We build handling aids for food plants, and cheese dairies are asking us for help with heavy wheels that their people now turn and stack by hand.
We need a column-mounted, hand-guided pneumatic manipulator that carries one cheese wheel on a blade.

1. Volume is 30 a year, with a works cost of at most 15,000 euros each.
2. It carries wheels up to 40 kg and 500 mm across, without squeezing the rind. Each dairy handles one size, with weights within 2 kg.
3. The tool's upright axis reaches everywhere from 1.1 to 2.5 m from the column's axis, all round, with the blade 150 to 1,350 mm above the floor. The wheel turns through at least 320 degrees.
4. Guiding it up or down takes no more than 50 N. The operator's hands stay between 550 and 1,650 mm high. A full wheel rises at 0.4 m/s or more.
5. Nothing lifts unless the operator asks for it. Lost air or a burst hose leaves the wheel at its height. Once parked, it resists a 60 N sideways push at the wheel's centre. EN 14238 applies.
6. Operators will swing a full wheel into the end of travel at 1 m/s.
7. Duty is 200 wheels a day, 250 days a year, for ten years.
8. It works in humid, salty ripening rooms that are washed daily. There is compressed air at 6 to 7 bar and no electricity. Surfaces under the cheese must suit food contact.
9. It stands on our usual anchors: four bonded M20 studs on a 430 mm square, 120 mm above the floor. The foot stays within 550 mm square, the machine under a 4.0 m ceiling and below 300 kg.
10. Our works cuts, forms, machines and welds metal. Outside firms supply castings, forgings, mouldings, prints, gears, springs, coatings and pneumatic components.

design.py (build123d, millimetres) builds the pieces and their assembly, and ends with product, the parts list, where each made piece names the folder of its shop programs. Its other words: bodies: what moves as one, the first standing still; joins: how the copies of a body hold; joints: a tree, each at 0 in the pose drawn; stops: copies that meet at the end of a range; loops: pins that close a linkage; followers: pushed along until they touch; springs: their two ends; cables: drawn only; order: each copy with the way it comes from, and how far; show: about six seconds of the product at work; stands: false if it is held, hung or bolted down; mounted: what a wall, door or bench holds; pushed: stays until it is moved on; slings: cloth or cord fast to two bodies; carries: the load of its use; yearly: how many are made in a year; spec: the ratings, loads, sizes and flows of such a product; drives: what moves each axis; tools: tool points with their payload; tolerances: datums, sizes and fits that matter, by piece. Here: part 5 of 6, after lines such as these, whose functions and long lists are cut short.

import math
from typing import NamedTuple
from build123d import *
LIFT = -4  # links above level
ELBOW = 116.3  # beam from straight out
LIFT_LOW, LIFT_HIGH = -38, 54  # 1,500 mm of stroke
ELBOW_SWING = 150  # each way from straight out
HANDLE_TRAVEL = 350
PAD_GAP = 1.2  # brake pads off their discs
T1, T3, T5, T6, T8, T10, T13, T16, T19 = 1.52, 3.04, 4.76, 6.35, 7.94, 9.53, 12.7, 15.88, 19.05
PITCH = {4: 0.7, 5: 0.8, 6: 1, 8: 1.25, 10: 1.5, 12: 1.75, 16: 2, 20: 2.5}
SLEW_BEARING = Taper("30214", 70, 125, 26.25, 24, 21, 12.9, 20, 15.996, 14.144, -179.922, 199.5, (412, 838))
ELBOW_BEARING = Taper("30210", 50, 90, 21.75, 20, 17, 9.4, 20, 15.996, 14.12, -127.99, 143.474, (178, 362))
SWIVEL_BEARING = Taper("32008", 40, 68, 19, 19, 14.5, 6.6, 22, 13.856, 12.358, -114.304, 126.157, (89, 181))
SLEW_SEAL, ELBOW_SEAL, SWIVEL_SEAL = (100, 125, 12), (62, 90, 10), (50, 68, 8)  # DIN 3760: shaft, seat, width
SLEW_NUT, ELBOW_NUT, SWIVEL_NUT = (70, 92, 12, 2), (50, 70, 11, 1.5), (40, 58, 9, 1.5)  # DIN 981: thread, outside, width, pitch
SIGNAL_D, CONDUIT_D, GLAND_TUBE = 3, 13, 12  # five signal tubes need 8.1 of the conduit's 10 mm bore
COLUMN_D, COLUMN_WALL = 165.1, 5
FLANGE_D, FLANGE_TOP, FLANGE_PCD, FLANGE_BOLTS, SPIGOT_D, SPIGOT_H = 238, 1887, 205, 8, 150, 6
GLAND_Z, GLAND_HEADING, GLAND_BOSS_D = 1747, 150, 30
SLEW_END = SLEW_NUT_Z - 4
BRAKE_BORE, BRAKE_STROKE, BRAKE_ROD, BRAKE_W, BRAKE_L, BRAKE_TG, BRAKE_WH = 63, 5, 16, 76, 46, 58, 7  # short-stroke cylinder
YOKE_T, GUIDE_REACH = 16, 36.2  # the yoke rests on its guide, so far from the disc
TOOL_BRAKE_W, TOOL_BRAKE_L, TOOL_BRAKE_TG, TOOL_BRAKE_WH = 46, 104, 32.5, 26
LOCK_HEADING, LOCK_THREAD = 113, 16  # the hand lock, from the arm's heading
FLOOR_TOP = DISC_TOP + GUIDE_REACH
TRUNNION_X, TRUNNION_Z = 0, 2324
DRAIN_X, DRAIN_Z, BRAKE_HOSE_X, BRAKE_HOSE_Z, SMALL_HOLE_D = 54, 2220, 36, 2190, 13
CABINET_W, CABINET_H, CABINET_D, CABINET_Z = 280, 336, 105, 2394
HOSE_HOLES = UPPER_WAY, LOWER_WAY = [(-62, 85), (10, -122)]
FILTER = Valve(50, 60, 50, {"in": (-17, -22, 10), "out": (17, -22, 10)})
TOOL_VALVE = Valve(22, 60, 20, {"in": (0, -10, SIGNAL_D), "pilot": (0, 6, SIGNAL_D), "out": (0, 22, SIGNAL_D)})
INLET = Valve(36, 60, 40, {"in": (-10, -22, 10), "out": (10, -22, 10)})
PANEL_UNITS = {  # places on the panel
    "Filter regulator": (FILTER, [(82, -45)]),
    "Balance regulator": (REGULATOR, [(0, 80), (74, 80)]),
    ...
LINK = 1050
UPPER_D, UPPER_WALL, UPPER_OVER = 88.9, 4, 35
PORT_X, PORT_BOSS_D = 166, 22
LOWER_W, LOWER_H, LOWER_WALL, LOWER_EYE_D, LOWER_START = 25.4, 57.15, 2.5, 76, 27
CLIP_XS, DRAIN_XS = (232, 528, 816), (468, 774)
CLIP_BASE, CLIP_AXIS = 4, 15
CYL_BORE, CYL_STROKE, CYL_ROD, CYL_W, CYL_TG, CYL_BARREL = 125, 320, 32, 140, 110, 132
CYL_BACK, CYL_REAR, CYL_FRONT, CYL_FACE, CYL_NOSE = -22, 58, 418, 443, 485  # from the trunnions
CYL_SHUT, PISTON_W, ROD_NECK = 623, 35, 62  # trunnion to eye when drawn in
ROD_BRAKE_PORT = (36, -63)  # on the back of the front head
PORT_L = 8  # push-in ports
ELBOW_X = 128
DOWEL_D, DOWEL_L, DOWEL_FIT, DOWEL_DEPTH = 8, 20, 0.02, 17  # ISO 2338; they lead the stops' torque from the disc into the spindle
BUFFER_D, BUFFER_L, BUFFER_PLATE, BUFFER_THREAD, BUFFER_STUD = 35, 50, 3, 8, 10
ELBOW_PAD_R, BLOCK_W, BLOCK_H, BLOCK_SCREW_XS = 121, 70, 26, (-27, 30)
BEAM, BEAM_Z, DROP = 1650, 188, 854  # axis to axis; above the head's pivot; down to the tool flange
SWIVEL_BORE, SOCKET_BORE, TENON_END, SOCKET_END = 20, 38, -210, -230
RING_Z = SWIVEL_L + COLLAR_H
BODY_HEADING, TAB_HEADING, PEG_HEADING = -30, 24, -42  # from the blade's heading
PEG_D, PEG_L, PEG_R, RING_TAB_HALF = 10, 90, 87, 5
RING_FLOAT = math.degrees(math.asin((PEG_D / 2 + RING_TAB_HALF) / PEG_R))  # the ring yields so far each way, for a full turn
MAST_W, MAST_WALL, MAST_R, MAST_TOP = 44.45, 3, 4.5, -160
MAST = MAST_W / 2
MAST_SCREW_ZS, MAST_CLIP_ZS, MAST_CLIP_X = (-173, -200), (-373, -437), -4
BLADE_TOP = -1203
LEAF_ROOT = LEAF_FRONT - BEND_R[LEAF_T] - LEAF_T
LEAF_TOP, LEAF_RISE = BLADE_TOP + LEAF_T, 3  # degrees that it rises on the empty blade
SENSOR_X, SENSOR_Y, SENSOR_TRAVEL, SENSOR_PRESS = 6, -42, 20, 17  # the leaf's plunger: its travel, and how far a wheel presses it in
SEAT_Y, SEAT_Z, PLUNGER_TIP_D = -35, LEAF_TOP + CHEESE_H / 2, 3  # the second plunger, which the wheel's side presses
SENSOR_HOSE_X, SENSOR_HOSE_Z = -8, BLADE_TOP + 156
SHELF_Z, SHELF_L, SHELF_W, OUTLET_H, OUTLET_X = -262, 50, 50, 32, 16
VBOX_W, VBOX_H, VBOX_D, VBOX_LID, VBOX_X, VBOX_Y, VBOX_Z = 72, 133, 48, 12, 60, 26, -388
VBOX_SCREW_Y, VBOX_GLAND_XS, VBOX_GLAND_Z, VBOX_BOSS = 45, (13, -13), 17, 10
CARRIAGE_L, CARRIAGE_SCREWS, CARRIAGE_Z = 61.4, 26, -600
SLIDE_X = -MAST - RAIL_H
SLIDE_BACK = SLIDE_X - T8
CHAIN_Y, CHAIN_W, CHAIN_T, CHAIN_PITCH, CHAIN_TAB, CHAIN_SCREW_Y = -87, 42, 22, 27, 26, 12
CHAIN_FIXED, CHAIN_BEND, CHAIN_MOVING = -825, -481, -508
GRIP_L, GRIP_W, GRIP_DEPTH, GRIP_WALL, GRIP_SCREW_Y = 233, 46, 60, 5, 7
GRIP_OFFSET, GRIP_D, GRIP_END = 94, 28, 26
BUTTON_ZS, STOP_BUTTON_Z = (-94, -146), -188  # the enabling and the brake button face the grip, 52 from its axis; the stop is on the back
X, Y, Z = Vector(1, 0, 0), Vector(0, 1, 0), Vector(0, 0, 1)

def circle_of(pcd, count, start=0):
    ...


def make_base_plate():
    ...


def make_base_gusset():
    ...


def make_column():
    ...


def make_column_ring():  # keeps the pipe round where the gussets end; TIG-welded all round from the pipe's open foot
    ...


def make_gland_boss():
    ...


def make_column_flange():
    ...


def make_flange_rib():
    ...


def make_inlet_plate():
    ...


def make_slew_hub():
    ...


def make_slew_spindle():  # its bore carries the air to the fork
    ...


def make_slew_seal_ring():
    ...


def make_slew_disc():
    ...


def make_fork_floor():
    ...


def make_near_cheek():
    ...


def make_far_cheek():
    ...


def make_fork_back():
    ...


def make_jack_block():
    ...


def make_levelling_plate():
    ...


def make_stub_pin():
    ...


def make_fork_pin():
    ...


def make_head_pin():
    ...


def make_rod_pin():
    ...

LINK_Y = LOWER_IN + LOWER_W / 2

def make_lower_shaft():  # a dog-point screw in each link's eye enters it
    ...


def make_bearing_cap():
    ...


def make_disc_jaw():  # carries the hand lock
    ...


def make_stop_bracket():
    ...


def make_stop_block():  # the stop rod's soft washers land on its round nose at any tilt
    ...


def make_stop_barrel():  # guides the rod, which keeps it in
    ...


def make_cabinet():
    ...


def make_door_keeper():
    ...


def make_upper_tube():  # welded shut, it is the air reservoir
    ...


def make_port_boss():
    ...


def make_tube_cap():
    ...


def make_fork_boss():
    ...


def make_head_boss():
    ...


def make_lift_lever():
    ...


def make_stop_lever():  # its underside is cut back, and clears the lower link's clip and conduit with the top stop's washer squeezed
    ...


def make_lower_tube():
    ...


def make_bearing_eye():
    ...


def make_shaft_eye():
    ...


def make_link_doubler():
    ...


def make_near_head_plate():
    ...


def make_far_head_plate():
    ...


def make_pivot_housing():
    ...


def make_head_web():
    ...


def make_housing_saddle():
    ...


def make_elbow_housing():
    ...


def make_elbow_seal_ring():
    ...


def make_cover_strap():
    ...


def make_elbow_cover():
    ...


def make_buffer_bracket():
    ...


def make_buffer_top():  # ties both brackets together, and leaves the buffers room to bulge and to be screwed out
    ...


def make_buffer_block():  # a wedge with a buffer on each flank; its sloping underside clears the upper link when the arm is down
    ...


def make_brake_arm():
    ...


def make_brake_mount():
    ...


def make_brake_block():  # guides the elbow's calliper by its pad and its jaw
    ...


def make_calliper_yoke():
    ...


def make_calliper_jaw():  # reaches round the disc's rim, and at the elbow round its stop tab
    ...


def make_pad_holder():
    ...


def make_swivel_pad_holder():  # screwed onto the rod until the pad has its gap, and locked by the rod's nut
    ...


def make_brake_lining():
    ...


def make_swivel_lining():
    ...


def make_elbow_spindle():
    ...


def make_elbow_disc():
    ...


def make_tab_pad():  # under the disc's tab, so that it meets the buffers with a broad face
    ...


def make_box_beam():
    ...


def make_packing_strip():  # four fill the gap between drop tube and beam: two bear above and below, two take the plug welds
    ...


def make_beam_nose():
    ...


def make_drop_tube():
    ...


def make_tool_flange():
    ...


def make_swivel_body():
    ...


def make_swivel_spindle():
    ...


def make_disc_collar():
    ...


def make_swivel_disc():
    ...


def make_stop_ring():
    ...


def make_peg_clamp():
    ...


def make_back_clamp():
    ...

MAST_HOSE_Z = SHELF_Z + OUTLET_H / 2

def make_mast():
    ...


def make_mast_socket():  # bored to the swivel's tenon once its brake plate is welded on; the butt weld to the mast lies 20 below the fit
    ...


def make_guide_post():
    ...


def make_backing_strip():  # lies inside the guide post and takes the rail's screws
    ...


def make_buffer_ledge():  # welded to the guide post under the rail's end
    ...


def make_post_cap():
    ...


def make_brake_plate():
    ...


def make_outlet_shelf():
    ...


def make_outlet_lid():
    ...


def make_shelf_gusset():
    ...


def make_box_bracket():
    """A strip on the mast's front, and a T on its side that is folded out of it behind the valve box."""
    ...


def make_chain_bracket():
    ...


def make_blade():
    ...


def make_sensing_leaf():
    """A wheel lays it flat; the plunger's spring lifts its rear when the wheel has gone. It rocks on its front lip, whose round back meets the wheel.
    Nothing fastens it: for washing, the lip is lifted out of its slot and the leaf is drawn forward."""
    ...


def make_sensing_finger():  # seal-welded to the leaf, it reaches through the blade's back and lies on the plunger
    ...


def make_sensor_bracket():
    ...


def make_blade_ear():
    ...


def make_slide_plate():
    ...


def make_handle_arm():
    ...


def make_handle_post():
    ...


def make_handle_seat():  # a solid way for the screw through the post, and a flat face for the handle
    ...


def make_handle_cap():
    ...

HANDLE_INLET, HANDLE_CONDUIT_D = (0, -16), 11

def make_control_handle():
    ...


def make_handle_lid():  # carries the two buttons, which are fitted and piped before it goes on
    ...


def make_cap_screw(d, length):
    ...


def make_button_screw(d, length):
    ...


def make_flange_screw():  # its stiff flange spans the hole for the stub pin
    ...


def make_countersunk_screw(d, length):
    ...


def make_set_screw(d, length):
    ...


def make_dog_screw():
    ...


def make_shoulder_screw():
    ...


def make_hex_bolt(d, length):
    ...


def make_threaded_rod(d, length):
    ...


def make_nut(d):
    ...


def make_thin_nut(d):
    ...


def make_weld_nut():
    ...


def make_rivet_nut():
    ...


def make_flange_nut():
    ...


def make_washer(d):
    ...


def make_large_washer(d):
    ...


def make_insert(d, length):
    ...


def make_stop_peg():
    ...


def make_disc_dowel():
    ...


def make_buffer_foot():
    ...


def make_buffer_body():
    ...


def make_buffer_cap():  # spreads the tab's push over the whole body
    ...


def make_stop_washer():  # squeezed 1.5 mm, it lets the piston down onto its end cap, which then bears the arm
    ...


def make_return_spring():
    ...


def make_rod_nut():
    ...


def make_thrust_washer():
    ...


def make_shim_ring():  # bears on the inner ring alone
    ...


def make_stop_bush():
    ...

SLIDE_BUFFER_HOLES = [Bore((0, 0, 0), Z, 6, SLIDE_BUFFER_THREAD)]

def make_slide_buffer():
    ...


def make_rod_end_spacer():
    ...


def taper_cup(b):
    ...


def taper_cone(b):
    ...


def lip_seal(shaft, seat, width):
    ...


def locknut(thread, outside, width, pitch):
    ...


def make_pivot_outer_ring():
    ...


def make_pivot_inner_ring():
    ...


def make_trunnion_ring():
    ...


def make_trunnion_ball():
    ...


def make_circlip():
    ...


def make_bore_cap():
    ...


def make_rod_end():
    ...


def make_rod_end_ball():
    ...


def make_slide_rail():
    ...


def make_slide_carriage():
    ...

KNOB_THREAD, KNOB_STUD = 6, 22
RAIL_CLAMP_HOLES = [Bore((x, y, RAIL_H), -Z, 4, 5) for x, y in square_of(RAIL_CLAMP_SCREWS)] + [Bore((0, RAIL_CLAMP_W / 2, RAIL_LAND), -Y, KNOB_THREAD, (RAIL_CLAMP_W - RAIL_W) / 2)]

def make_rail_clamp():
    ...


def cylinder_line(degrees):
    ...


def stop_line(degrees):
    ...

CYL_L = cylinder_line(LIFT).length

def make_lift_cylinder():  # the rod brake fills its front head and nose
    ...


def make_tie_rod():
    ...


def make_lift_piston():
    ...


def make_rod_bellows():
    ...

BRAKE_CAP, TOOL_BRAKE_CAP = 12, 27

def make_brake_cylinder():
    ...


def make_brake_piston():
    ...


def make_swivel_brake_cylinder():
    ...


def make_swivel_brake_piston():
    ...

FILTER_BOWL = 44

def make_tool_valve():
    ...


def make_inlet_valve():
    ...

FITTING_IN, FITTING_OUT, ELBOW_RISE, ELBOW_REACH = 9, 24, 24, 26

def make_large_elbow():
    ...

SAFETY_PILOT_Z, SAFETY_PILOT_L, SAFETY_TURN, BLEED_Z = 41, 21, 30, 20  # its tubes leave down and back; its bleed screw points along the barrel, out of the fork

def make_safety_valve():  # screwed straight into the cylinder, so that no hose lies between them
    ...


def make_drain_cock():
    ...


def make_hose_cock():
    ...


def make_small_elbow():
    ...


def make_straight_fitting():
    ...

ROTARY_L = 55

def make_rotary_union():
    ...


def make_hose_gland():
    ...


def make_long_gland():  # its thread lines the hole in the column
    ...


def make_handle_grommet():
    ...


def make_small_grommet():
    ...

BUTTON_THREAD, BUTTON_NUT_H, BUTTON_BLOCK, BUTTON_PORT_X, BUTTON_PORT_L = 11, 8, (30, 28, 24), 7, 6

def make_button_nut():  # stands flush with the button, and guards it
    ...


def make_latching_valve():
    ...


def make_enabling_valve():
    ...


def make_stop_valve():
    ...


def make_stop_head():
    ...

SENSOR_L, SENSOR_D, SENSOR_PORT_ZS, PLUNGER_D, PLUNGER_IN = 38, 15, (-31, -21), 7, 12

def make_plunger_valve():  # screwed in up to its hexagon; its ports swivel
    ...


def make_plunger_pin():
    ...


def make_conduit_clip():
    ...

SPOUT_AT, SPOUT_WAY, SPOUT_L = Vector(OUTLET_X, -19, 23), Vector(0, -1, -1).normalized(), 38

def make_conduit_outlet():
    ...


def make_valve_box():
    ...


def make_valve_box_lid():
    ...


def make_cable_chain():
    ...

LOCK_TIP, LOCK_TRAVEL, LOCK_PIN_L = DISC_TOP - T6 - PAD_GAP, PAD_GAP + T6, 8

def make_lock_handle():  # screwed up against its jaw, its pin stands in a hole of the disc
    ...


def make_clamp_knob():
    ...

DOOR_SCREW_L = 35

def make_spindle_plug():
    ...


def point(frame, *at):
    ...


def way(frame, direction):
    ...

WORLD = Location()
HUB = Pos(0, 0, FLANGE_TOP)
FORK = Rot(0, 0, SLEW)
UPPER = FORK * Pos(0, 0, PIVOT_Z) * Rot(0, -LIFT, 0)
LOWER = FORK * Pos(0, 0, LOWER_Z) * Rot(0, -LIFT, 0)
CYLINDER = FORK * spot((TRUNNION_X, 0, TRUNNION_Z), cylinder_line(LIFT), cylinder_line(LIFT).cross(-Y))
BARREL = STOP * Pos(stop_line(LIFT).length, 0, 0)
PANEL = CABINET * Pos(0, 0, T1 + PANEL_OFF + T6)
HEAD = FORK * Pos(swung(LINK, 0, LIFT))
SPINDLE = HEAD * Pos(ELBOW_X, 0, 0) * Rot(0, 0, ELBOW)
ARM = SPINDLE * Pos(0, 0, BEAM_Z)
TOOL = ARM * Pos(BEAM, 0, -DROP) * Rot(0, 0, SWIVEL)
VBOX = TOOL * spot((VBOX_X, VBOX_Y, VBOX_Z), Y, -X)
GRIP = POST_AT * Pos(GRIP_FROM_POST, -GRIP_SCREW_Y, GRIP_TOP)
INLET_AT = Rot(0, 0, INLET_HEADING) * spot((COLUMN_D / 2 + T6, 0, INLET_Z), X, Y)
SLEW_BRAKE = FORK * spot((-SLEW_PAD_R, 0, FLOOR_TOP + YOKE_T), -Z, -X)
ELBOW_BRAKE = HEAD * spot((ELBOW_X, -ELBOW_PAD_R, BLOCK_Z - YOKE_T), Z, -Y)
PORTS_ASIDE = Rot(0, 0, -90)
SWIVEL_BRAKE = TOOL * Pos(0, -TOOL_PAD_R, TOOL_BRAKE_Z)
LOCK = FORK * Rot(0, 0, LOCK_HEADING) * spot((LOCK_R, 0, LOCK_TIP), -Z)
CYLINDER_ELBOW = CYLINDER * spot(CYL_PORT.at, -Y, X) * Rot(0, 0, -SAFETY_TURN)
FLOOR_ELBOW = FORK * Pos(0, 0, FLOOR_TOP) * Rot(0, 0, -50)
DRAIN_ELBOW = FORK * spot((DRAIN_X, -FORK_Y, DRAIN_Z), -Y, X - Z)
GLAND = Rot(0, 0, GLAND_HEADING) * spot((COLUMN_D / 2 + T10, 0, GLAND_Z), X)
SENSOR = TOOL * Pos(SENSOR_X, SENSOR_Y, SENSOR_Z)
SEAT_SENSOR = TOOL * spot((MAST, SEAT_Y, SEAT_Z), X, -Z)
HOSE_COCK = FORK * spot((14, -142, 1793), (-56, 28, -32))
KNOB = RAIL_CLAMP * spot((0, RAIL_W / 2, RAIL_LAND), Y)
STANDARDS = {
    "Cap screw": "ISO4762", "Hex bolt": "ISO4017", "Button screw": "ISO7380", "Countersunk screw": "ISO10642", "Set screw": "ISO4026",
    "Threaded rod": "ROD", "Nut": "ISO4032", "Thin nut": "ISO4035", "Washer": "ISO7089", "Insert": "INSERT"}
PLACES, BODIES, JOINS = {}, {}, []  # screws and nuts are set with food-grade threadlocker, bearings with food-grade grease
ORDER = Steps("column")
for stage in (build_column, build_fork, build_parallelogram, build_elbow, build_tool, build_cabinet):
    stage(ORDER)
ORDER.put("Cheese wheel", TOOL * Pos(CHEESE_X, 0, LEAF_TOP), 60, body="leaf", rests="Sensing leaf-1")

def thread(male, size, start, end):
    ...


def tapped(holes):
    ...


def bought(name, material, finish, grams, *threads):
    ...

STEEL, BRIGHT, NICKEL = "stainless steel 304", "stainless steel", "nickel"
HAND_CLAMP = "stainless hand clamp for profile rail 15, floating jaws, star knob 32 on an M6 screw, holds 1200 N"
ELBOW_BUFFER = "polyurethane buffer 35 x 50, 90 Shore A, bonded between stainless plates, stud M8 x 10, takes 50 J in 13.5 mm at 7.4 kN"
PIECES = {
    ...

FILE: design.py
    "Rail clamp": bought(HAND_CLAMP, "stainless steel", BRIGHT, 150, *tapped(RAIL_CLAMP_HOLES)),
    "Clamp knob": bought(HAND_CLAMP, "PA6", "black plastic", 20, thread(True, KNOB_THREAD, (0, 0, 0), (0, 0, KNOB_STUD))),
    "Door screw": bought("knurled thumb screw M5 x 35", "stainless steel", BRIGHT, 30, thread(True, 5, (0, 0, 0), (0, 0, -DOOR_SCREW_L))),
    "Hinge pin half": bought("weld-on lift-off hinge 60, pin half", STEEL, BRIGHT, 38),
    "Hinge socket half": bought("weld-on lift-off hinge 60, socket half", STEEL, BRIGHT, 26),
    "Door gasket": bought("foam door seal 7 x 28, made up as a frame", "foam", "black rubber", 60),
    "Panel spacer": bought("spacer sleeve 8.4 x 16 x 6", "stainless steel", BRIGHT, 7),
    "Spindle plug": bought("round tube plug 72, EPDM", "rubber", "grey plastic", 30),
    "Stop bush": bought("polyurethane buffer sleeve 6 x 16 x 18, 70 Shore D", "polyurethane", "white plastic", 4),
    "Slide buffer": bought("cylindrical polyurethane buffer 25 x 30, 70 Shore A, stainless insert with inside thread M6", "polyurethane", "white plastic", 22, *tapped(SLIDE_BUFFER_HOLES)),
    "Stop peg": {"bought": f"ISO2338 {PEG_D}x{PEG_L}", "material": "stainless steel A2", "finish": BRIGHT},
    "Disc dowel": {"bought": f"ISO2338 {DOWEL_D}x{DOWEL_L}", "material": "stainless steel A2", "finish": BRIGHT},
    "Buffer foot": bought(ELBOW_BUFFER, "stainless steel", BRIGHT, 27, thread(True, BUFFER_THREAD, (0, 0, 0), (0, 0, -BUFFER_STUD))),
    "Buffer body": bought(ELBOW_BUFFER, "polyurethane", "white plastic", 50),
    "Buffer cap": bought(ELBOW_BUFFER, "stainless steel", BRIGHT, 23),
    "Large washer M12": bought("large washer ISO 7093 M12", "stainless steel", BRIGHT, 22),
    "Large washer M10": bought("large washer ISO 7093 M10", "stainless steel", BRIGHT, 12),
    "Cheese wheel": {**bought("wheel of hard cheese 400 x 215", "cheese", "#efd98f plastic", 29000), "prop": True},
}
for joint, bearing, seal, nut in (("Slew", SLEW_BEARING, SLEW_SEAL, SLEW_NUT), ("Elbow", ELBOW_BEARING, ELBOW_SEAL, ELBOW_NUT), ("Swivel", SWIVEL_BEARING, SWIVEL_SEAL, SWIVEL_NUT)):
    for part, grams in zip(("cup", "cone"), bearing.grams):
        PIECES[f"{joint} bearing {part}"] = bought(f"taper roller bearing {bearing.name}, {bearing.bore} x {bearing.od} x {bearing.width}", "bearing steel 100Cr6", "ground steel", grams)
    PIECES[f"{joint} seal"] = bought("rotary shaft seal {} x {} x {}, type A, nbr".format(*seal), "rubber", "black rubber", round(0.06 * seal[1] * seal[2]))
    PIECES[f"{joint} locknut"] = bought(f"self-locking bearing locknut KM{nut[0] // 5}, M{nut[0]} x {nut[3]}", "stainless steel", BRIGHT, round(0.0058 * (nut[1] ** 2 - nut[0] ** 2) * nut[2]),
                                        thread(False, (nut[0], nut[3]), (0, 0, 0), (0, 0, nut[2])))
for name in PLACES:
    kind, _, size = name.rpartition(" ")
    if kind in STANDARDS:
        PIECES[name] = {"bought": f"{STANDARDS[kind]} {size}"} | ({} if kind == "Insert" else {"material": "stainless steel A2", "finish": BRIGHT})


# ================================================================ joints
def joint(name, kind, on, moves, frame, axis=Z, **more):
    return {"name": name, "type": kind, "on": on, "moves": moves, "at": list(frame.position), "axis": list(way(frame, axis)), **more}


def pivot(between, frame):
    return {"between": between, "at": list(frame.position), "axis": list(way(FORK, -Y))}


LIFT_RANGE = [LIFT_LOW - LIFT, LIFT_HIGH - LIFT]
ELBOW_RANGE = [-ELBOW_SWING - ELBOW, ELBOW_SWING - ELBOW]
SWIVEL_RANGE = [TAB_HEADING - PEG_HEADING - 360, TAB_HEADING - PEG_HEADING]
LOCK_TURN = 360 * LOCK_TRAVEL / PITCH[LOCK_THREAD]
JOINTS = [  # slew, elbow and swivel are pushed by hand, and parked by their air brakes
    joint("slew", "hinge", "column", "fork", HUB, holds_by="hand"),
    joint("lift", "hinge", "fork", "upper link", UPPER, -Y, range=LIFT_RANGE),
    joint("head pivot", "hinge", "upper link", "head", HEAD, -Y),
    joint("lower pivot", "hinge", "fork", "lower link", LOWER, -Y),
    joint("trunnion", "hinge", "fork", "cylinder", FORK * Pos(TRUNNION_X, 0, TRUNNION_Z), -Y),
    joint("piston", "slide", "cylinder", "piston", CYLINDER * Pos(0, 0, CYL_FACE), range=[CYL_SHUT - CYL_L, CYL_SHUT + CYL_STROKE - CYL_L]),
    joint("barrel", "hinge", "fork", "stop barrel", BARREL),
    joint("stop rod", "slide", "stop barrel", "stop rod", BARREL, -X, range=[stop_line(end).length - stop_line(LIFT).length for end in (LIFT_LOW, LIFT_HIGH)]),
    joint("elbow", "hinge", "head", "beam", SPINDLE, range=ELBOW_RANGE, holds_by="hand"),
    joint("swivel", "hinge", "beam", "tool", TOOL, range=SWIVEL_RANGE, holds_by="hand"),
    joint("stop ring", "hinge", "beam", "stop ring", TOOL * Pos(0, 0, RING_Z + T19 / 2), range=[-RING_FLOAT, RING_FLOAT]),
    joint("handle slide", "slide", "tool", "handle", TOOL * Pos(SLIDE_X, MAST_W, CARRIAGE_Z), range=[-HANDLE_TRAVEL, 0], after={"handle clamp": 360}, holds_by=["Clamp knob-1", "Slide rail-1"]),
    joint("handle clamp", "screw", "handle", "clamp knob", KNOB, pitch=PITCH[KNOB_THREAD], range=[0, 360]),  # a turn frees the slide
    joint("slew lock", "screw", "fork", "lock screw", LOCK, -Z, pitch=PITCH[LOCK_THREAD], range=[0, LOCK_TURN]),  # it can also be screwed right out
    joint("slew float", "slide", "fork", "slew calliper", SLEW_BRAKE * Pos(0, 0, YOKE_T + T16 / 2), -Z, range=[0, PAD_GAP], holds_by="load"),  # the air lifts it, and it falls back
    joint("slew brake", "slide", "slew calliper", "slew pad", SLEW_BRAKE, range=[0, 2 * PAD_GAP], after={"slew float": PAD_GAP}),
    joint("elbow float", "slide", "head", "elbow calliper", ELBOW_BRAKE * Pos(0, 0, YOKE_T + BLOCK_H / 2), -Z, range=[0, PAD_GAP]),
    joint("elbow brake", "slide", "elbow calliper", "elbow pad", ELBOW_BRAKE, range=[0, 2 * PAD_GAP], after={"elbow float": PAD_GAP}),
    joint("leaf", "hinge", "tool", "leaf", TOOL * Pos(LEAF_ROOT, 0, BLADE_TOP), Y, range=[0, LEAF_RISE], lifts_off=True, holds_by="load"),
    joint("leaf plunger", "slide", "tool", "leaf plunger", SENSOR, range=[SENSOR_PRESS - SENSOR_TRAVEL, SENSOR_PRESS]),
    joint("swivel brake", "slide", "tool", "swivel pad", SWIVEL_BRAKE, range=[0, PAD_GAP]),
]
LIFT_ARM = (cylinder_line(LIFT + 0.5).length - cylinder_line(LIFT - 0.5).length) / math.radians(1) / 1000  # metres
PISTON_AREA = math.pi * CYL_BORE**2 / 4

# ================================================================ air lines
# The machine runs on air alone: no motor
#   Supply, 6 to 7 bar, 25 Nl for a full stroke: inlet valve, column, rotary union, slew spindle, filter regulator, manifold.
#     No check valve lies in this line, so the inlet valve vents all that can drive the arm.
#   Lift: manifold, flow regulator, volume booster, safety valve, cylinder. No throttle or flow trip lies behind the booster, so the load floats and
#     the loaded pressure is dumped in 0.5 s. The flow regulator ahead of it, set to 450 Nl/min, lets the rated wheel rise at 0.5 m/s at most.
#   Balance: two regulators, which make up any leak, are set and locked for the empty blade (3.5 bar) and the dairy's wheel (4.6 bar for 29 kg, 5.0 for 40 kg;
#     2.5 kg more or less is 25 N at the hand). The load selector leads one of them to the booster's pilot. No button changes a pressure.
#   Run signal: supply, stop valve, latching brake valve. It lifts the pilots of the brake valve and the tool valve, and it alone feeds the enabling
#     button and both plunger valves. Without it, loaded or empty, the three disc brakes close, the safety valve shuts and the rod brake sets.
#   Seated signal: the wheel's side presses the plunger in the blade's back (piped normally shut). It sets the selector to the loaded balance.
#   Clear signal: no weight lies on the leaf, and its plunger (piped normally open) is out. It sets the selector to the empty balance.
#     With neither signal (a wheel half on, one that has slid 13 mm from its seat, a lost tube) the selector stays and the lift is locked.
#     A sliding wheel has 160 mm more to go before it tips off, and the rod brake sets in 0.25 s, so the arm is held before the load is lost.
#   Guard valve: passes either signal to the safety valve's pilot while the manifold has over 5.2 bar. On 6 bar the full lift flow leaves it 5.55.
#   Rod brake: released by manifold air through the delay valve and the lock valve. The guard valve's signal starts the delay, through the line guard,
#     which drops it when the lift line falls under 2.8 bar, as by a burst hose. The 1.5 s of delay let the cylinder reach the chosen balance first,
#     also when the load was changed while parked. The lock valve is open only while the enabling button is held: the lift never starts by itself.
#   Disc brakes: the upper link holds 5.3 litres behind a check valve for the slew and elbow brakes alone. Nothing bleeds from it, so they close
#     and stay closed when the supply fails. The swivel brake is fed from the supply.
#   Lock-out: shut and lock the inlet valve, then open the link's drain cock and, from the fork's open front, the safety valve's bleed screw.
#     The rod brake holds the arm in any pose, so a stranded wheel can be slid off; for work on the cylinder, lower the arm onto its stop first.
#   The 13 x 10 conduit holds five 3 mm lines (supply, seated, clear, enable, run). Seated and clear come up inside the mast; supply, enable and run
#     leave it through the conduit outlet, for the valve box and the handle.
def hose(d, finish, *legs, reach=4, loop=False):
    """A hose along corners, given as (body, frame, point, ...) for each stretch; a bend starts 'reach' diameters before its corner.
    loop: it hangs free between two bodies, over the corners on both sides."""
    corners = [(body, point(frame, *at)) for body, frame, *points in legs for at in points]
    stops = []
    for k, ((body, start), (next_body, end)) in enumerate(zip(corners, corners[1:])):
        first, last, length = k == 0, k == len(corners) - 2, (end - start).length
        along, cut = (end - start) / length, min(reach * d, length if first or last else length / 2)
        near, far = 0 if first else cut, length if last else length - cut
        if not loop or body == next_body:
            stops += [(body, start + along * near, along), (next_body, start + along * far, along)][:1 + (far - near > 1)]
    return {"d": d, "finish": finish, "through": [[body, list(at), list(along)] for body, at, along in stops]}


def plug(piece, name, copy=0):
    """The mouth of a port on the valve panel."""
    unit, places = PANEL_UNITS[piece]
    return Vector(*places[copy], unit.d + PORT_L - 2) + Vector(unit.ports[name][:2])


def arch(start, end, top):
    return [start, (start.X, start.Y, top), (end.X, end.Y, top), end]


def behind(at):
    """A point of the panel, carried straight back into the fork."""
    return at.X, at.Y, -48


BLACK, BLUE, PALE = "black rubber", "#2f62c4 plastic", "#d8d2c8 plastic"
CORES = SUPPLY_CORE, SEATED_CORE, CLEAR_CORE, ENABLE_CORE, RUN_CORE = circle_of(5.4, 5)  # the tubes in a conduit
UPPER_AT, LOWER_AT = Vector(UPPER_WAY), Vector(LOWER_WAY)
CONDUIT_AT, RESERVE_AT, ELBOW_LINE_AT = UPPER_AT + (-9, -2, 12), UPPER_AT + (9, 10), UPPER_AT + (8, -10)
FEED_AT, LIFT_AT, SLEW_LINE_AT, DRAIN_AT, PILOT_AT = LOWER_AT + (3, 4), LOWER_AT + (1, -14), LOWER_AT + (-13, 8), LOWER_AT + (16, -6), LOWER_AT + (-12, -6)
LOCK_LINE_AT = LOWER_AT + (-17, 0)
CLIP_Z = LOWER_H / 2 + CLIP_AXIS
CLIP_Y, CHAIN_UP, CHAIN_DOWN = -MAST - CLIP_AXIS, MAST - CHAIN_T / 2, SLIDE_BACK - CHAIN_T / 2
OUTLET = TOOL * Pos(MAST, 0, SHELF_Z)
BRAKE_PORT, TOOL_BRAKE_PORT = BRAKE_CAP / 2 - BRAKE_L, TOOL_BRAKE_CAP / 2 - TOOL_BRAKE_L
FILTER_DRAIN = Vector(*PANEL_UNITS["Filter regulator"][1][0], FILTER.d / 2) - Y * (FILTER.h / 2 + FILTER_BOWL)
COUPLING = (-140, 80, 1246)
VBOX_IN, VBOX_OUT = (Vector(x, -VBOX_H / 2, VBOX_GLAND_Z) for x in VBOX_GLAND_XS)
CORE_PORTS = [plug("Manifold", "handle"), plug("Load selector", "seated"), plug("Load selector", "clear"), plug("Lock valve", "pilot"), plug("Brake valve", "pilot")]
BUTTON_PORT_Y, STOP_PORT_Y = BUTTON_BLOCK[2] - GRIP_DEPTH / 2 + 2, GRIP_DEPTH / 2 - GRIP_WALL - BUTTON_BLOCK[2] / 2
STOP_PORT_Z = STOP_BUTTON_Z + BUTTON_BLOCK[1] / 2 + 2
PANEL_LINES = [  # tube, from, to, height of the arch
    (10, plug("Filter regulator", "out"), plug("Manifold", "in"), 104),
    (10, plug("Manifold", "booster"), plug("Flow regulator", "in"), 80),
    (10, plug("Flow regulator", "out"), plug("Volume booster", "in"), 100),
    (6, plug("Manifold", "brakes"), plug("Check valve", "in"), 74),
    (6, plug("Check valve", "brakes"), plug("Brake valve", "in"), 62),
    (4, plug("Manifold", "empty"), plug("Balance regulator", "in", 0), 64),
    (4, plug("Manifold", "loaded"), plug("Balance regulator", "in", 1), 64),
    (4, plug("Manifold", "guard"), plug("Guard valve", "sense"), 70),
    (4, plug("Balance regulator", "out", 0), plug("Load selector", "empty"), 84),
    (4, plug("Balance regulator", "out", 1), plug("Load selector", "loaded"), 92),
    (4, plug("Load selector", "out"), plug("Volume booster", "pilot"), 72),
    (SIGNAL_D, plug("Load selector", "seated"), plug("Guard valve", "seated"), 58),
    (SIGNAL_D, plug("Load selector", "clear"), plug("Guard valve", "clear"), 62),
    (4, plug("Guard valve", "out"), plug("Line guard", "in"), 107),
    (4, plug("Volume booster", "gauge"), plug("Line guard", "sense"), 78),
    (4, plug("Line guard", "out"), plug("Delay valve", "pilot"), 60),
    (4, plug("Manifold", "lock"), plug("Delay valve", "in"), 62),
    (4, plug("Delay valve", "out"), plug("Lock valve", "in"), 66),
    *[(SIGNAL_D, CONDUIT_AT + core, end, top) for core, end, top in zip(CORES, CORE_PORTS, (71, 48, 44, 40, 46))],
]


def handle_line(core, x, y, z):
    """From the handle's inlet down behind the buttons, and into one of them."""
    inlet = Vector(HANDLE_INLET) + core
    return hose(SIGNAL_D, BLUE, ("handle", GRIP, inlet - GRIP_END * Z, inlet - 36 * Z, (x, y, -58), (x, y, z), (x, BUTTON_PORT_Y, z)), reach=3.2)


def sensor_line(frame, y, port, core, lane, *by):
    """From a plunger valve through the grommet, and up the mast."""
    x, z, height = SENSOR_HOSE_X + lane[0], SENSOR_HOSE_Z + lane[1], SENSOR_PORT_ZS[port]
    return hose(SIGNAL_D, BLUE, ("tool", frame, (-SENSOR_D / 2, 0, height), (-26, 0, height)),
                ("tool", TOOL, *by, (x, y, z), (x, core[1], z), (*core, MAST_HOSE_Z - 60), (*core, TENON_END + 20)), reach=3.2)


HOSES = [
    hose(10, BLUE, ("column", INLET_AT, (*INLET.ports["out"][:2], INLET.d + PORT_L - 2), (*INLET.ports["out"][:2], INLET.d + 66)), ("column", WORLD, (-108, 112, 1100), COUPLING), reach=6),
    hose(10, BLACK, ("column", WORLD, COUPLING, (-168, 70, 1420), (-158, 76, 1660)), ("column", GLAND, (0, 0, 60), (0, 0, -14), (0, 0, -COLUMN_D / 2 - T10)), ("column", HUB, (0, 0, GLAND_Z + 78 - FLANGE_TOP), (0, 0, SLEW_END - ROTARY_L + 15)), reach=6.5),
    hose(10, BLACK, ("fork", FLOOR_ELBOW, (10, 0, ELBOW_RISE), (64, 0, ELBOW_RISE)), ("fork", FORK, (46, -108, FLOOR_TOP + 66), (-44, -104, FLOOR_TOP + 84)),
         ("fork", PANEL, behind(FEED_AT), *arch(FEED_AT, plug("Filter regulator", "in"), 92)[1:])),
    hose(10, BLACK, ("fork", PANEL, *arch(plug("Volume booster", "out"), LIFT_AT, 92)[:3], behind(LIFT_AT)), ("fork", FORK, (-30, -20, 2186), (-22, -88, 2186)),
         ("cylinder", CYLINDER_ELBOW, (66, 0, ELBOW_RISE), (10, 0, ELBOW_RISE)), loop=True),
    hose(4, BLACK, ("fork", PANEL, *arch(plug("Guard valve", "out"), PILOT_AT, 100)[:3], behind(PILOT_AT)), ("fork", FORK, (-30, -4, 2174), (-22, -96, 2174)),
         ("cylinder", CYLINDER_ELBOW, (60, 0, SAFETY_PILOT_Z), (SAFETY_PILOT_L - 5, 0, SAFETY_PILOT_Z)), reach=8, loop=True),
    hose(4, BLACK, ("fork", PANEL, *arch(plug("Lock valve", "out"), LOCK_LINE_AT, 106)[:3], behind(LOCK_LINE_AT)), ("fork", FORK, (-44, 10, 2198), (-40, -72, 2198)),
         ("cylinder", CYLINDER, (90, -79, -10), (50, -79, 50), (ROD_BRAKE_PORT[0] + 2, -74, 120), (*ROD_BRAKE_PORT, 190), (*ROD_BRAKE_PORT, CYL_FRONT - 2)), reach=8, loop=True),
    hose(8, BLACK, ("fork", PANEL, *arch(plug("Check valve", "reservoir"), RESERVE_AT, 84)[:3], (RESERVE_AT.X, RESERVE_AT.Y, -46)), ("fork", FORK, (-46, -72, CABINET_Z + RESERVE_AT.Y), (-44, -72, 2650)),
         ("upper link", UPPER, (50, -36, 152), (PORT_X, 0, 130), (PORT_X, 0, UPPER_D / 2 + T10 + 10)), reach=6),
    hose(6, BLACK, ("fork", PANEL, *arch(plug("Brake valve", "slew"), SLEW_LINE_AT, 84)[:3], (SLEW_LINE_AT.X, SLEW_LINE_AT.Y, -42)),
         ("fork", FORK, (-16, 30, 2208), (BRAKE_HOSE_X, -30, BRAKE_HOSE_Z), (BRAKE_HOSE_X, -172, BRAKE_HOSE_Z), (98, -196, 2158), (102, -204, 2108), (50, -180, FLOOR_TOP + 6), (-110, -165, FLOOR_TOP + 12)),
         ("slew calliper", SLEW_BRAKE * PORTS_ASIDE, (110, 0, BRAKE_PORT), (BRAKE_W / 2 + 3, 0, BRAKE_PORT))),
    hose(6, BLACK, ("fork", PANEL, *arch(plug("Brake valve", "elbow"), ELBOW_LINE_AT, 54)[:3], (ELBOW_LINE_AT.X, ELBOW_LINE_AT.Y, -42)), ("fork", FORK, (-40, -50, 2440)),
         ("lower link", LOWER, (100, -66, 30), (CLIP_XS[0] - 50, -LINK_Y, CLIP_Z), (CLIP_XS[-1] + 50, -LINK_Y, CLIP_Z), (LINK - 130, -68, 36), (LINK - 80, -62, -20)),
         ("head", HEAD, (-14, -80, -200), (40, -96, -192), (50, -112, -136)), ("elbow calliper", ELBOW_BRAKE * PORTS_ASIDE, (84, 0, BRAKE_PORT), (BRAKE_W / 2 + 3, 0, BRAKE_PORT)), reach=5),
    hose(5, PALE, ("fork", PANEL, FILTER_DRAIN, FILTER_DRAIN - 22 * Y, (DRAIN_AT.X, DRAIN_AT.Y - 9, FILTER_DRAIN.Z + 8), (DRAIN_AT.X, DRAIN_AT.Y, -8), (DRAIN_AT.X, DRAIN_AT.Y, -38)),
         ("fork", FORK, (-48, -50, DRAIN_Z)), ("fork", DRAIN_ELBOW, (0, 0, -60), (0, 0, -FITTING_IN + 4))),
    hose(12, BLACK, ("fork", DRAIN_ELBOW, (ELBOW_REACH, 0, ELBOW_RISE), (56, 0, ELBOW_RISE)), ("fork", FORK, (102, -186, 2140))),  # the drain's trap
    hose(5, PALE, ("fork", FORK, (102, -186, 2140), (112, -214, 2060), (104, -214, 1925), (70, -170, 1825)), ("fork", HOSE_COCK, (0, 0, PORT_L - 1)), reach=14),  # the filter is drained into a cup, through this cock
    hose(CONDUIT_D, BLACK, ("fork", PANEL, CONDUIT_AT, (CONDUIT_AT.X, CONDUIT_AT.Y, -62)), ("fork", FORK, (2, -10, 2462)),
         ("lower link", LOWER, (105, 40, 30), (CLIP_XS[0] - 62, LINK_Y, CLIP_Z), (CLIP_XS[-1] + 62, LINK_Y, CLIP_Z), (LINK - 84, 46, 20)),
         ("head", HEAD, (-20, 0, -103), (ELBOW_X, 0, -103)), ("beam", ARM, (0, 0, 0), (BEAM - 64, 0, 0), (BEAM, 0, -64)), ("tool", TOOL, (0, 0, TENON_END + 20)), reach=3.4),
    *[hose(SIGNAL_D, BLUE, ("tool", TOOL, (x, y, TENON_END + 20), (x, y, MAST_HOSE_Z + 5 + x)), ("tool", OUTLET, (OUTLET_X - 1 + y, y, OUTLET_H / 2 + 5 + x), SPOUT_AT + 22 * SPOUT_WAY + (y - 3, -0.7 * x, 0.7 * x)))
      for x, y in (SUPPLY_CORE, ENABLE_CORE, RUN_CORE)],
    hose(CONDUIT_D, BLACK, ("tool", OUTLET, SPOUT_AT + 22 * SPOUT_WAY - 3 * X, SPOUT_AT + 74 * SPOUT_WAY - 3 * X),
         ("tool", TOOL, (MAST_CLIP_X, CLIP_Y, -330), (MAST_CLIP_X, CLIP_Y, -486), (51, -32, -526)), ("tool", VBOX, VBOX_IN - 68 * Y, VBOX_IN + 9 * Y), reach=3),
    hose(SIGNAL_D, BLACK, ("tool", OUTLET, SPOUT_AT + 22 * SPOUT_WAY + 6.5 * X, SPOUT_AT + 48 * SPOUT_WAY + 6.5 * X), ("tool", SWIVEL_BRAKE, (84, 19, TOOL_BRAKE_PORT - 18), (86, -11, TOOL_BRAKE_PORT - 7), (47, 0, TOOL_BRAKE_PORT), (TOOL_BRAKE_W / 2 + 3, 0, TOOL_BRAKE_PORT))),
    *[hose(SIGNAL_D, BLUE, ("tool", VBOX, gland + 9 * Y, gland + 24 * Y, (1.6 * gland.X, y - 14, 52), (0, y + 8, 52), (0, y + 8, VBOX_BOSS + TOOL_VALVE.d + PORT_L - 2)))
      for gland, (_, y, _) in zip((VBOX_IN, VBOX_OUT, VBOX_IN), TOOL_VALVE.ports.values())],
    hose(CONDUIT_D, BLACK, ("tool", VBOX, VBOX_OUT + 9 * Y, VBOX_OUT - 84 * Y), ("tool", TOOL, (36, -42, -546), (-41, -28, -606), (-41, -28, -884), (CHAIN_UP, CHAIN_Y, -884), (CHAIN_UP, CHAIN_Y, CHAIN_FIXED)), reach=3.15),
    *[hose(SIGNAL_D, BLUE, ("tool", TOOL, (CHAIN_UP, CHAIN_Y + y / 3, CHAIN_FIXED), (CHAIN_UP, CHAIN_Y + y, CHAIN_FIXED + 30)),
           ("handle", TOOL, (CHAIN_UP, CHAIN_Y + y, CHAIN_BEND + 40), (CHAIN_DOWN, CHAIN_Y + y, CHAIN_BEND + 40), (CHAIN_DOWN, CHAIN_Y + y, CHAIN_MOVING + 20), (CHAIN_DOWN - 3, CHAIN_Y + y / 3, CHAIN_MOVING - 12)), reach=13)
      for y in (-8, 0, 8)],
    hose(HANDLE_CONDUIT_D, BLACK, ("handle", TOOL, (CHAIN_DOWN - 3, CHAIN_Y, CHAIN_MOVING - 12), (CHAIN_DOWN - 5, CHAIN_Y, CHAIN_MOVING - 38)), ("handle", GRIP, (*HANDLE_INLET, 26), (*HANDLE_INLET, -GRIP_END)), reach=2.5),
    *[handle_line(core, side * BUTTON_PORT_X, 16, z) for core, side, z in zip((ENABLE_CORE, RUN_CORE), (-1, 1), BUTTON_ZS)],
    hose(SIGNAL_D, BLUE, ("handle", GRIP, *[(BUTTON_PORT_X, y, BUTTON_ZS[k]) for y, k in ((BUTTON_PORT_Y, 1), (11, 1), (11, 0), (BUTTON_PORT_Y, 0))]), reach=3.2),  # run, to the enabling button
    hose(SIGNAL_D, BLUE, ("handle", GRIP, Vector(*HANDLE_INLET, -GRIP_END) + SUPPLY_CORE, Vector(*HANDLE_INLET, -36) + SUPPLY_CORE, (14, STOP_PORT_Y, -58), (14, STOP_PORT_Y, -135),
                          (BUTTON_PORT_X, STOP_PORT_Y, -156), (BUTTON_PORT_X, STOP_PORT_Y, STOP_PORT_Z)), reach=3.2),  # supply to the stop valve
    hose(SIGNAL_D, BLUE, ("handle", GRIP, (-BUTTON_PORT_X, STOP_PORT_Y, STOP_PORT_Z), (-BUTTON_PORT_X, STOP_PORT_Y, BUTTON_ZS[1]), (-BUTTON_PORT_X, BUTTON_PORT_Y, BUTTON_ZS[1]))),
    *[hose(SIGNAL_D, BLUE, ("tool", VBOX, VBOX_IN + (0, 9, z), VBOX_IN + (0, 40, 1.5 * z + 2), VBOX_OUT + (0, 40, 1.5 * z + 2), VBOX_OUT + (0, 9, z))) for z in (-3, 0, 3)],
    sensor_line(SEAT_SENSOR, SEAT_Y, 0, RUN_CORE, (-1.1, -1.9)),
    sensor_line(SEAT_SENSOR, SEAT_Y, 1, SEATED_CORE, (2.2, 0)),
    sensor_line(SENSOR, SENSOR_Y, 1, CLEAR_CORE, (-1.1, 1.9), (-22, SENSOR_Y, SEAT_Z)),
    hose(SIGNAL_D, BLUE, ("tool", SENSOR, (-SENSOR_D / 2, 0, SENSOR_PORT_ZS[0]), (-34, 0, SENSOR_PORT_ZS[0])), ("tool", SEAT_SENSOR, (-30, 0, -50), (-30, 0, SENSOR_PORT_ZS[0]), (-SENSOR_D / 2, 0, SENSOR_PORT_ZS[0])), reach=3.2),  # run, on to the leaf's valve
    *[hose(d, BLUE if d < 8 else BLACK, ("fork", PANEL, *arch(start, end, top))) for d, start, end, top in PANEL_LINES],
]


def copies(name, piece):
    return [place * piece for place in PLACES[name]]


if __name__ == "__main__":
    assembly = Compound(children=[
        *copies("Threaded rod M20x120", make_threaded_rod(20, 120)),  # Threaded rod M20x120
        *copies("Thin nut M20", make_thin_nut(20)),  # Thin nut M20
        PLACES["Base plate"][0] * make_base_plate(),  # Base plate-1
        PLACES["Column"][0] * make_column(),  # Column-1
        PLACES["Column ring"][0] * make_column_ring(),  # Column ring-1
        *copies("Base gusset", make_base_gusset()),  # Base gusset
        PLACES["Column flange"][0] * make_column_flange(),  # Column flange-1
        *copies("Flange rib", make_flange_rib()),  # Flange rib
        PLACES["Gland boss"][0] * make_gland_boss(),  # Gland boss-1
        PLACES["Inlet plate"][0] * make_inlet_plate(),  # Inlet plate-1
        *copies("Washer M20", make_washer(20)),  # Washer M20
        *copies("Nut M20", make_nut(20)),  # Nut M20
        PLACES["Long gland"][0] * make_long_gland(),  # Long gland-1
        PLACES["Inlet valve"][0] * make_inlet_valve(),  # Inlet valve-1
        *copies("Cap screw M5x8", make_cap_screw(5, 8)),  # Cap screw M5x8
        PLACES["Slew hub"][0] * make_slew_hub(),  # Slew hub-1
        *copies("Slew bearing cup", taper_cup(SLEW_BEARING)),  # Slew bearing cup
        *copies("Slew bearing cone", taper_cone(SLEW_BEARING)),  # Slew bearing cone
        *copies("Slew seal", lip_seal(*SLEW_SEAL)),  # Slew seal
        PLACES["Slew disc"][0] * make_slew_disc(),  # Slew disc-1
        *copies("Cap screw M8x12", make_cap_screw(8, 12)),  # Cap screw M8x12
        *copies("Countersunk screw M6x16", make_countersunk_screw(6, 16)),  # Countersunk screw M6x16
        PLACES["Slew spindle"][0] * make_slew_spindle(),  # Slew spindle-1
        PLACES["Slew seal ring"][0] * make_slew_seal_ring(),  # Slew seal ring-1
        PLACES["Slew locknut"][0] * locknut(*SLEW_NUT),  # Slew locknut-1
        PLACES["Rotary union"][0] * make_rotary_union(),  # Rotary union-1
        *copies("Hex bolt M12x55", make_hex_bolt(12, 55)),  # Hex bolt M12x55
        *copies("Nut M12", make_nut(12)),  # Nut M12
        PLACES["Fork floor"][0] * make_fork_floor(),  # Fork floor-1
        PLACES["Near cheek"][0] * make_near_cheek(),  # Near cheek-1
        PLACES["Far cheek"][0] * make_far_cheek(),  # Far cheek-1
        PLACES["Fork back"][0] * make_fork_back(),  # Fork back-1
        *copies("Jack block", make_jack_block()),  # Jack block
        *copies("Weld nut", make_weld_nut()),  # Weld nut
        PLACES["Stop block"][0] * make_stop_block(),  # Stop block-1
        PLACES["Stop bracket"][0] * make_stop_bracket(),  # Stop bracket-1
        *copies("Cap screw M12x30", make_cap_screw(12, 30)),  # Cap screw M12x30
        PLACES["Large elbow"][0] * make_large_elbow(),  # Large elbow-1
        PLACES["Small elbow"][0] * make_small_elbow(),  # Small elbow-1
        *copies("Small grommet", make_small_grommet()),  # Small grommet
        PLACES["Hose cock"][0] * make_hose_cock(),  # Hose cock-1
        PLACES["Disc jaw"][0] * make_disc_jaw(),  # Disc jaw-1
        *copies("Cap screw M8x60", make_cap_screw(8, 60)),  # Cap screw M8x60
        PLACES["Lock handle"][0] * make_lock_handle(),  # Lock handle-1
        *copies("Brake cylinder", make_brake_cylinder()),  # Brake cylinder
        *copies("Brake piston", make_brake_piston()),  # Brake piston
        *copies("Pad holder", make_pad_holder()),  # Pad holder
        *copies("Brake lining", make_brake_lining()),  # Brake lining
        *copies("Calliper yoke", make_calliper_yoke()),  # Calliper yoke
        *copies("Cap screw M6x60", make_cap_screw(6, 60)),  # Cap screw M6x60
        *copies("Calliper jaw", make_calliper_jaw()),  # Calliper jaw
        *copies("Cap screw M8x35", make_cap_screw(8, 35)),  # Cap screw M8x35
        PLACES["Stop barrel"][0] * make_stop_barrel(),  # Stop barrel-1
        PLACES["Lift cylinder"][0] * make_lift_cylinder(),  # Lift cylinder-1
        PLACES["Lift piston"][0] * make_lift_piston(),  # Lift piston-1
        *copies("Tie rod", make_tie_rod()),  # Tie rod
        PLACES["Rod bellows"][0] * make_rod_bellows(),  # Rod bellows-1
        PLACES["Safety valve"][0] * make_safety_valve(),  # Safety valve-1
        *copies("Bearing cap", make_bearing_cap()),  # Bearing cap
        *copies("Trunnion ring", make_trunnion_ring()),  # Trunnion ring
        *copies("Trunnion ball", make_trunnion_ball()),  # Trunnion ball
        *copies("Bore cap", make_bore_cap()),  # Bore cap
        *copies("Cap screw M8x25", make_cap_screw(8, 25)),  # Cap screw M8x25
        *copies("Lower tube", make_lower_tube()),  # Lower tube
        *copies("Bearing eye", make_bearing_eye()),  # Bearing eye
        *copies("Shaft eye", make_shaft_eye()),  # Shaft eye
        *copies("Link doubler", make_link_doubler()),  # Link doubler
        *copies("Pivot outer ring", make_pivot_outer_ring()),  # Pivot outer ring
        *copies("Pivot inner ring", make_pivot_inner_ring()),  # Pivot inner ring
        *copies("Circlip", make_circlip()),  # Circlip
        *copies("Shim ring", make_shim_ring()),  # Shim ring
        *copies("Rivet nut", make_rivet_nut()),  # Rivet nut
        *copies("Conduit clip", make_conduit_clip()),  # Conduit clip
        *copies("Button screw M5x12", make_button_screw(5, 12)),  # Button screw M5x12
        *copies("Thrust washer", make_thrust_washer()),  # Thrust washer
        *copies("Stub pin", make_stub_pin()),  # Stub pin
        *copies("Levelling plate", make_levelling_plate()),  # Levelling plate
        *copies("Large washer M12", make_large_washer(12)),  # Large washer M12
        *copies("Flange screw", make_flange_screw()),  # Flange screw
        *copies("Cap screw M12x20", make_cap_screw(12, 20)),  # Cap screw M12x20
        *copies("Washer M10", make_washer(10)),  # Washer M10
        *copies("Hex bolt M10x35", make_hex_bolt(10, 35)),  # Hex bolt M10x35
        *copies("Nut M10", make_nut(10)),  # Nut M10
        *copies("Set screw M8x35", make_set_screw(8, 35)),  # Set screw M8x35
        *copies("Nut M8", make_nut(8)),  # Nut M8
        PLACES["Upper tube"][0] * make_upper_tube(),  # Upper tube-1
        PLACES["Fork boss"][0] * make_fork_boss(),  # Fork boss-1
        PLACES["Head boss"][0] * make_head_boss(),  # Head boss-1
        *copies("Tube cap", make_tube_cap()),  # Tube cap
        *copies("Lift lever", make_lift_lever()),  # Lift lever
        PLACES["Stop lever"][0] * make_stop_lever(),  # Stop lever-1
        *copies("Port boss", make_port_boss()),  # Port boss
        PLACES["Straight fitting"][0] * make_straight_fitting(),  # Straight fitting-1
        PLACES["Drain cock"][0] * make_drain_cock(),  # Drain cock-1
        PLACES["Fork pin"][0] * make_fork_pin(),  # Fork pin-1
        *copies("Large washer M10", make_large_washer(10)),  # Large washer M10
        *copies("Cap screw M10x20", make_cap_screw(10, 20)),  # Cap screw M10x20
        PLACES["Rod pin"][0] * make_rod_pin(),  # Rod pin-1
        PLACES["Threaded rod M12x372"][0] * make_threaded_rod(12, 372),  # Threaded rod M12x372-1
        *copies("Stop washer", make_stop_washer()),  # Stop washer
        *copies("Flange nut", make_flange_nut()),  # Flange nut
        *copies("Thin nut M12", make_thin_nut(12)),  # Thin nut M12
        PLACES["Rod end"][0] * make_rod_end(),  # Rod end-1
        PLACES["Rod end ball"][0] * make_rod_end_ball(),  # Rod end ball-1
        PLACES["Rod end spacer"][0] * make_rod_end_spacer(),  # Rod end spacer-1
        PLACES["Cap screw M12x35"][0] * make_cap_screw(12, 35),  # Cap screw M12x35-1
        PLACES["Head web"][0] * make_head_web(),  # Head web-1
        *copies("Housing saddle", make_housing_saddle()),  # Housing saddle
        PLACES["Elbow housing"][0] * make_elbow_housing(),  # Elbow housing-1
        PLACES["Cover strap"][0] * make_cover_strap(),  # Cover strap-1
        PLACES["Near head plate"][0] * make_near_head_plate(),  # Near head plate-1
        PLACES["Far head plate"][0] * make_far_head_plate(),  # Far head plate-1
        PLACES["Brake arm"][0] * make_brake_arm(),  # Brake arm-1
        PLACES["Brake mount"][0] * make_brake_mount(),  # Brake mount-1
        *copies("Pivot housing", make_pivot_housing()),  # Pivot housing
        *copies("Countersunk screw M8x20", make_countersunk_screw(8, 20)),  # Countersunk screw M8x20

        *copies("Elbow bearing cup", taper_cup(ELBOW_BEARING)),  # Elbow bearing cup
        *copies("Elbow bearing cone", taper_cone(ELBOW_BEARING)),  # Elbow bearing cone
        *copies("Elbow seal", lip_seal(*ELBOW_SEAL)),  # Elbow seal
        PLACES["Box beam"][0] * make_box_beam(),  # Box beam-1
        PLACES["Elbow spindle"][0] * make_elbow_spindle(),  # Elbow spindle-1
        PLACES["Drop tube"][0] * make_drop_tube(),  # Drop tube-1
        PLACES["Beam nose"][0] * make_beam_nose(),  # Beam nose-1
        *copies("Packing strip", make_packing_strip()),  # Packing strip
        PLACES["Tool flange"][0] * make_tool_flange(),  # Tool flange-1
        PLACES["Elbow disc"][0] * make_elbow_disc(),  # Elbow disc-1
        PLACES["Tab pad"][0] * make_tab_pad(),  # Tab pad-1
        *copies("Disc dowel", make_disc_dowel()),  # Disc dowel
        PLACES["Spindle plug"][0] * make_spindle_plug(),  # Spindle plug-1
        PLACES["Elbow seal ring"][0] * make_elbow_seal_ring(),  # Elbow seal ring-1
        PLACES["Elbow locknut"][0] * locknut(*ELBOW_NUT),  # Elbow locknut-1
        PLACES["Head pin"][0] * make_head_pin(),  # Head pin-1
        PLACES["Lower shaft"][0] * make_lower_shaft(),  # Lower shaft-1
        *copies("Dog screw", make_dog_screw()),  # Dog screw
        *copies("Buffer bracket", make_buffer_bracket()),  # Buffer bracket
        PLACES["Buffer top"][0] * make_buffer_top(),  # Buffer top-1
        PLACES["Buffer block"][0] * make_buffer_block(),  # Buffer block-1
        *copies("Buffer foot", make_buffer_foot()),  # Buffer foot
        *copies("Buffer body", make_buffer_body()),  # Buffer body
        *copies("Buffer cap", make_buffer_cap()),  # Buffer cap
        *copies("Cap screw M8x20", make_cap_screw(8, 20)),  # Cap screw M8x20
        PLACES["Brake block"][0] * make_brake_block(),  # Brake block-1
        *copies("Return spring", make_return_spring()),  # Return spring
        *copies("Shoulder screw", make_shoulder_screw()),  # Shoulder screw
        *copies("Cap screw M6x80", make_cap_screw(6, 80)),  # Cap screw M6x80
        PLACES["Elbow cover"][0] * make_elbow_cover(),  # Elbow cover-1
        *copies("Insert M6x8", make_insert(6, 8)),  # Insert M6x8
        *copies("Button screw M4x6", make_button_screw(4, 6)),  # Button screw M4x6
        *copies("Washer M6", make_washer(6)),  # Washer M6
        *copies("Cap screw M6x20", make_cap_screw(6, 20)),  # Cap screw M6x20
        PLACES["Swivel body"][0] * make_swivel_body(),  # Swivel body-1
        PLACES["Stop ring"][0] * make_stop_ring(),  # Stop ring-1
        PLACES["Cap screw M6x10"][0] * make_cap_screw(6, 10),  # Cap screw M6x10-1
        *copies("Swivel bearing cup", taper_cup(SWIVEL_BEARING)),  # Swivel bearing cup
        *copies("Swivel bearing cone", taper_cone(SWIVEL_BEARING)),  # Swivel bearing cone
        PLACES["Swivel seal"][0] * lip_seal(*SWIVEL_SEAL),  # Swivel seal-1
        PLACES["Disc collar"][0] * make_disc_collar(),  # Disc collar-1
        *copies("Set screw M8x12", make_set_screw(8, 12)),  # Set screw M8x12
        PLACES["Swivel disc"][0] * make_swivel_disc(),  # Swivel disc-1
        *copies("Countersunk screw M5x12", make_countersunk_screw(5, 12)),  # Countersunk screw M5x12
        PLACES["Swivel spindle"][0] * make_swivel_spindle(),  # Swivel spindle-1
        PLACES["Swivel locknut"][0] * locknut(*SWIVEL_NUT),  # Swivel locknut-1
        PLACES["Peg clamp"][0] * make_peg_clamp(),  # Peg clamp-1
        PLACES["Back clamp"][0] * make_back_clamp(),  # Back clamp-1
        PLACES["Stop peg"][0] * make_stop_peg(),  # Stop peg-1
        *copies("Hex bolt M8x50", make_hex_bolt(8, 50)),  # Hex bolt M8x50
        PLACES["Mast"][0] * make_mast(),  # Mast-1
        PLACES["Mast socket"][0] * make_mast_socket(),  # Mast socket-1
        PLACES["Guide post"][0] * make_guide_post(),  # Guide post-1
        PLACES["Backing strip"][0] * make_backing_strip(),  # Backing strip-1
        PLACES["Post cap"][0] * make_post_cap(),  # Post cap-1
        PLACES["Buffer ledge"][0] * make_buffer_ledge(),  # Buffer ledge-1
        PLACES["Brake plate"][0] * make_brake_plate(),  # Brake plate-1
        PLACES["Outlet shelf"][0] * make_outlet_shelf(),  # Outlet shelf-1
        PLACES["Shelf gusset"][0] * make_shelf_gusset(),  # Shelf gusset-1
        PLACES["Box bracket"][0] * make_box_bracket(),  # Box bracket-1
        PLACES["Chain bracket"][0] * make_chain_bracket(),  # Chain bracket-1
        PLACES["Blade"][0] * make_blade(),  # Blade-1
        *copies("Blade ear", make_blade_ear()),  # Blade ear
        PLACES["Sensing leaf"][0] * make_sensing_leaf(),  # Sensing leaf-1
        PLACES["Sensing finger"][0] * make_sensing_finger(),  # Sensing finger-1
        PLACES["Sensor bracket"][0] * make_sensor_bracket(),  # Sensor bracket-1
        PLACES["Swivel brake cylinder"][0] * make_swivel_brake_cylinder(),  # Swivel brake cylinder-1
        PLACES["Swivel brake piston"][0] * make_swivel_brake_piston(),  # Swivel brake piston-1
        PLACES["Rod nut"][0] * make_rod_nut(),  # Rod nut-1
        PLACES["Swivel pad holder"][0] * make_swivel_pad_holder(),  # Swivel pad holder-1
        PLACES["Swivel lining"][0] * make_swivel_lining(),  # Swivel lining-1
        PLACES["Conduit outlet"][0] * make_conduit_outlet(),  # Conduit outlet-1
        PLACES["Outlet lid"][0] * make_outlet_lid(),  # Outlet lid-1
        *copies("Cap screw M5x40", make_cap_screw(5, 40)),  # Cap screw M5x40
        *copies("Plunger valve", make_plunger_valve()),  # Plunger valve
        *copies("Plunger pin", make_plunger_pin()),  # Plunger pin
        PLACES["Valve box"][0] * make_valve_box(),  # Valve box-1
        *copies("Cap screw M4x10", make_cap_screw(4, 10)),  # Cap screw M4x10
        *copies("Hose gland", make_hose_gland()),  # Hose gland
        PLACES["Tool valve"][0] * make_tool_valve(),  # Tool valve-1
        PLACES["Valve box lid"][0] * make_valve_box_lid(),  # Valve box lid-1
        *copies("Cap screw M4x16", make_cap_screw(4, 16)),  # Cap screw M4x16
        PLACES["Slide rail"][0] * make_slide_rail(),  # Slide rail-1
        *copies("Cap screw M4x20", make_cap_screw(4, 20)),  # Cap screw M4x20
        PLACES["Slide carriage"][0] * make_slide_carriage(),  # Slide carriage-1
        PLACES["Stop bush"][0] * make_stop_bush(),  # Stop bush-1
        PLACES["Cap screw M6x30"][0] * make_cap_screw(6, 30),  # Cap screw M6x30-1
        PLACES["Slide buffer"][0] * make_slide_buffer(),  # Slide buffer-1
        PLACES["Cap screw M6x16"][0] * make_cap_screw(6, 16),  # Cap screw M6x16-1
        PLACES["Slide plate"][0] * make_slide_plate(),  # Slide plate-1
        PLACES["Handle arm"][0] * make_handle_arm(),  # Handle arm-1
        PLACES["Handle post"][0] * make_handle_post(),  # Handle post-1
        *copies("Handle seat", make_handle_seat()),  # Handle seat
        *copies("Handle cap", make_handle_cap()),  # Handle cap
        *copies("Cap screw M4x12", make_cap_screw(4, 12)),  # Cap screw M4x12
        PLACES["Rail clamp"][0] * make_rail_clamp(),  # Rail clamp-1
        PLACES["Clamp knob"][0] * make_clamp_knob(),  # Clamp knob-1
        PLACES["Cable chain"][0] * make_cable_chain(),  # Cable chain-1
        *copies("Button screw M5x8", make_button_screw(5, 8)),  # Button screw M5x8
        PLACES["Control handle"][0] * make_control_handle(),  # Control handle-1
        PLACES["Handle grommet"][0] * make_handle_grommet(),  # Handle grommet-1
        *copies("Insert M4x6", make_insert(4, 6)),  # Insert M4x6
        PLACES["Stop valve"][0] * make_stop_valve(),  # Stop valve-1
        *copies("Button nut", make_button_nut()),  # Button nut
        PLACES["Stop head"][0] * make_stop_head(),  # Stop head-1
        PLACES["Handle lid"][0] * make_handle_lid(),  # Handle lid-1
        PLACES["Enabling valve"][0] * make_enabling_valve(),  # Enabling valve-1
        PLACES["Latching valve"][0] * make_latching_valve(),  # Latching valve-1
        *copies("Button screw M4x8", make_button_screw(4, 8)),  # Button screw M4x8
        *copies("Cap screw M6x40", make_cap_screw(6, 40)),  # Cap screw M6x40
        PLACES["Cabinet"][0] * make_cabinet(),  # Cabinet-1
        PLACES["Door keeper"][0] * make_door_keeper(),  # Door keeper-1
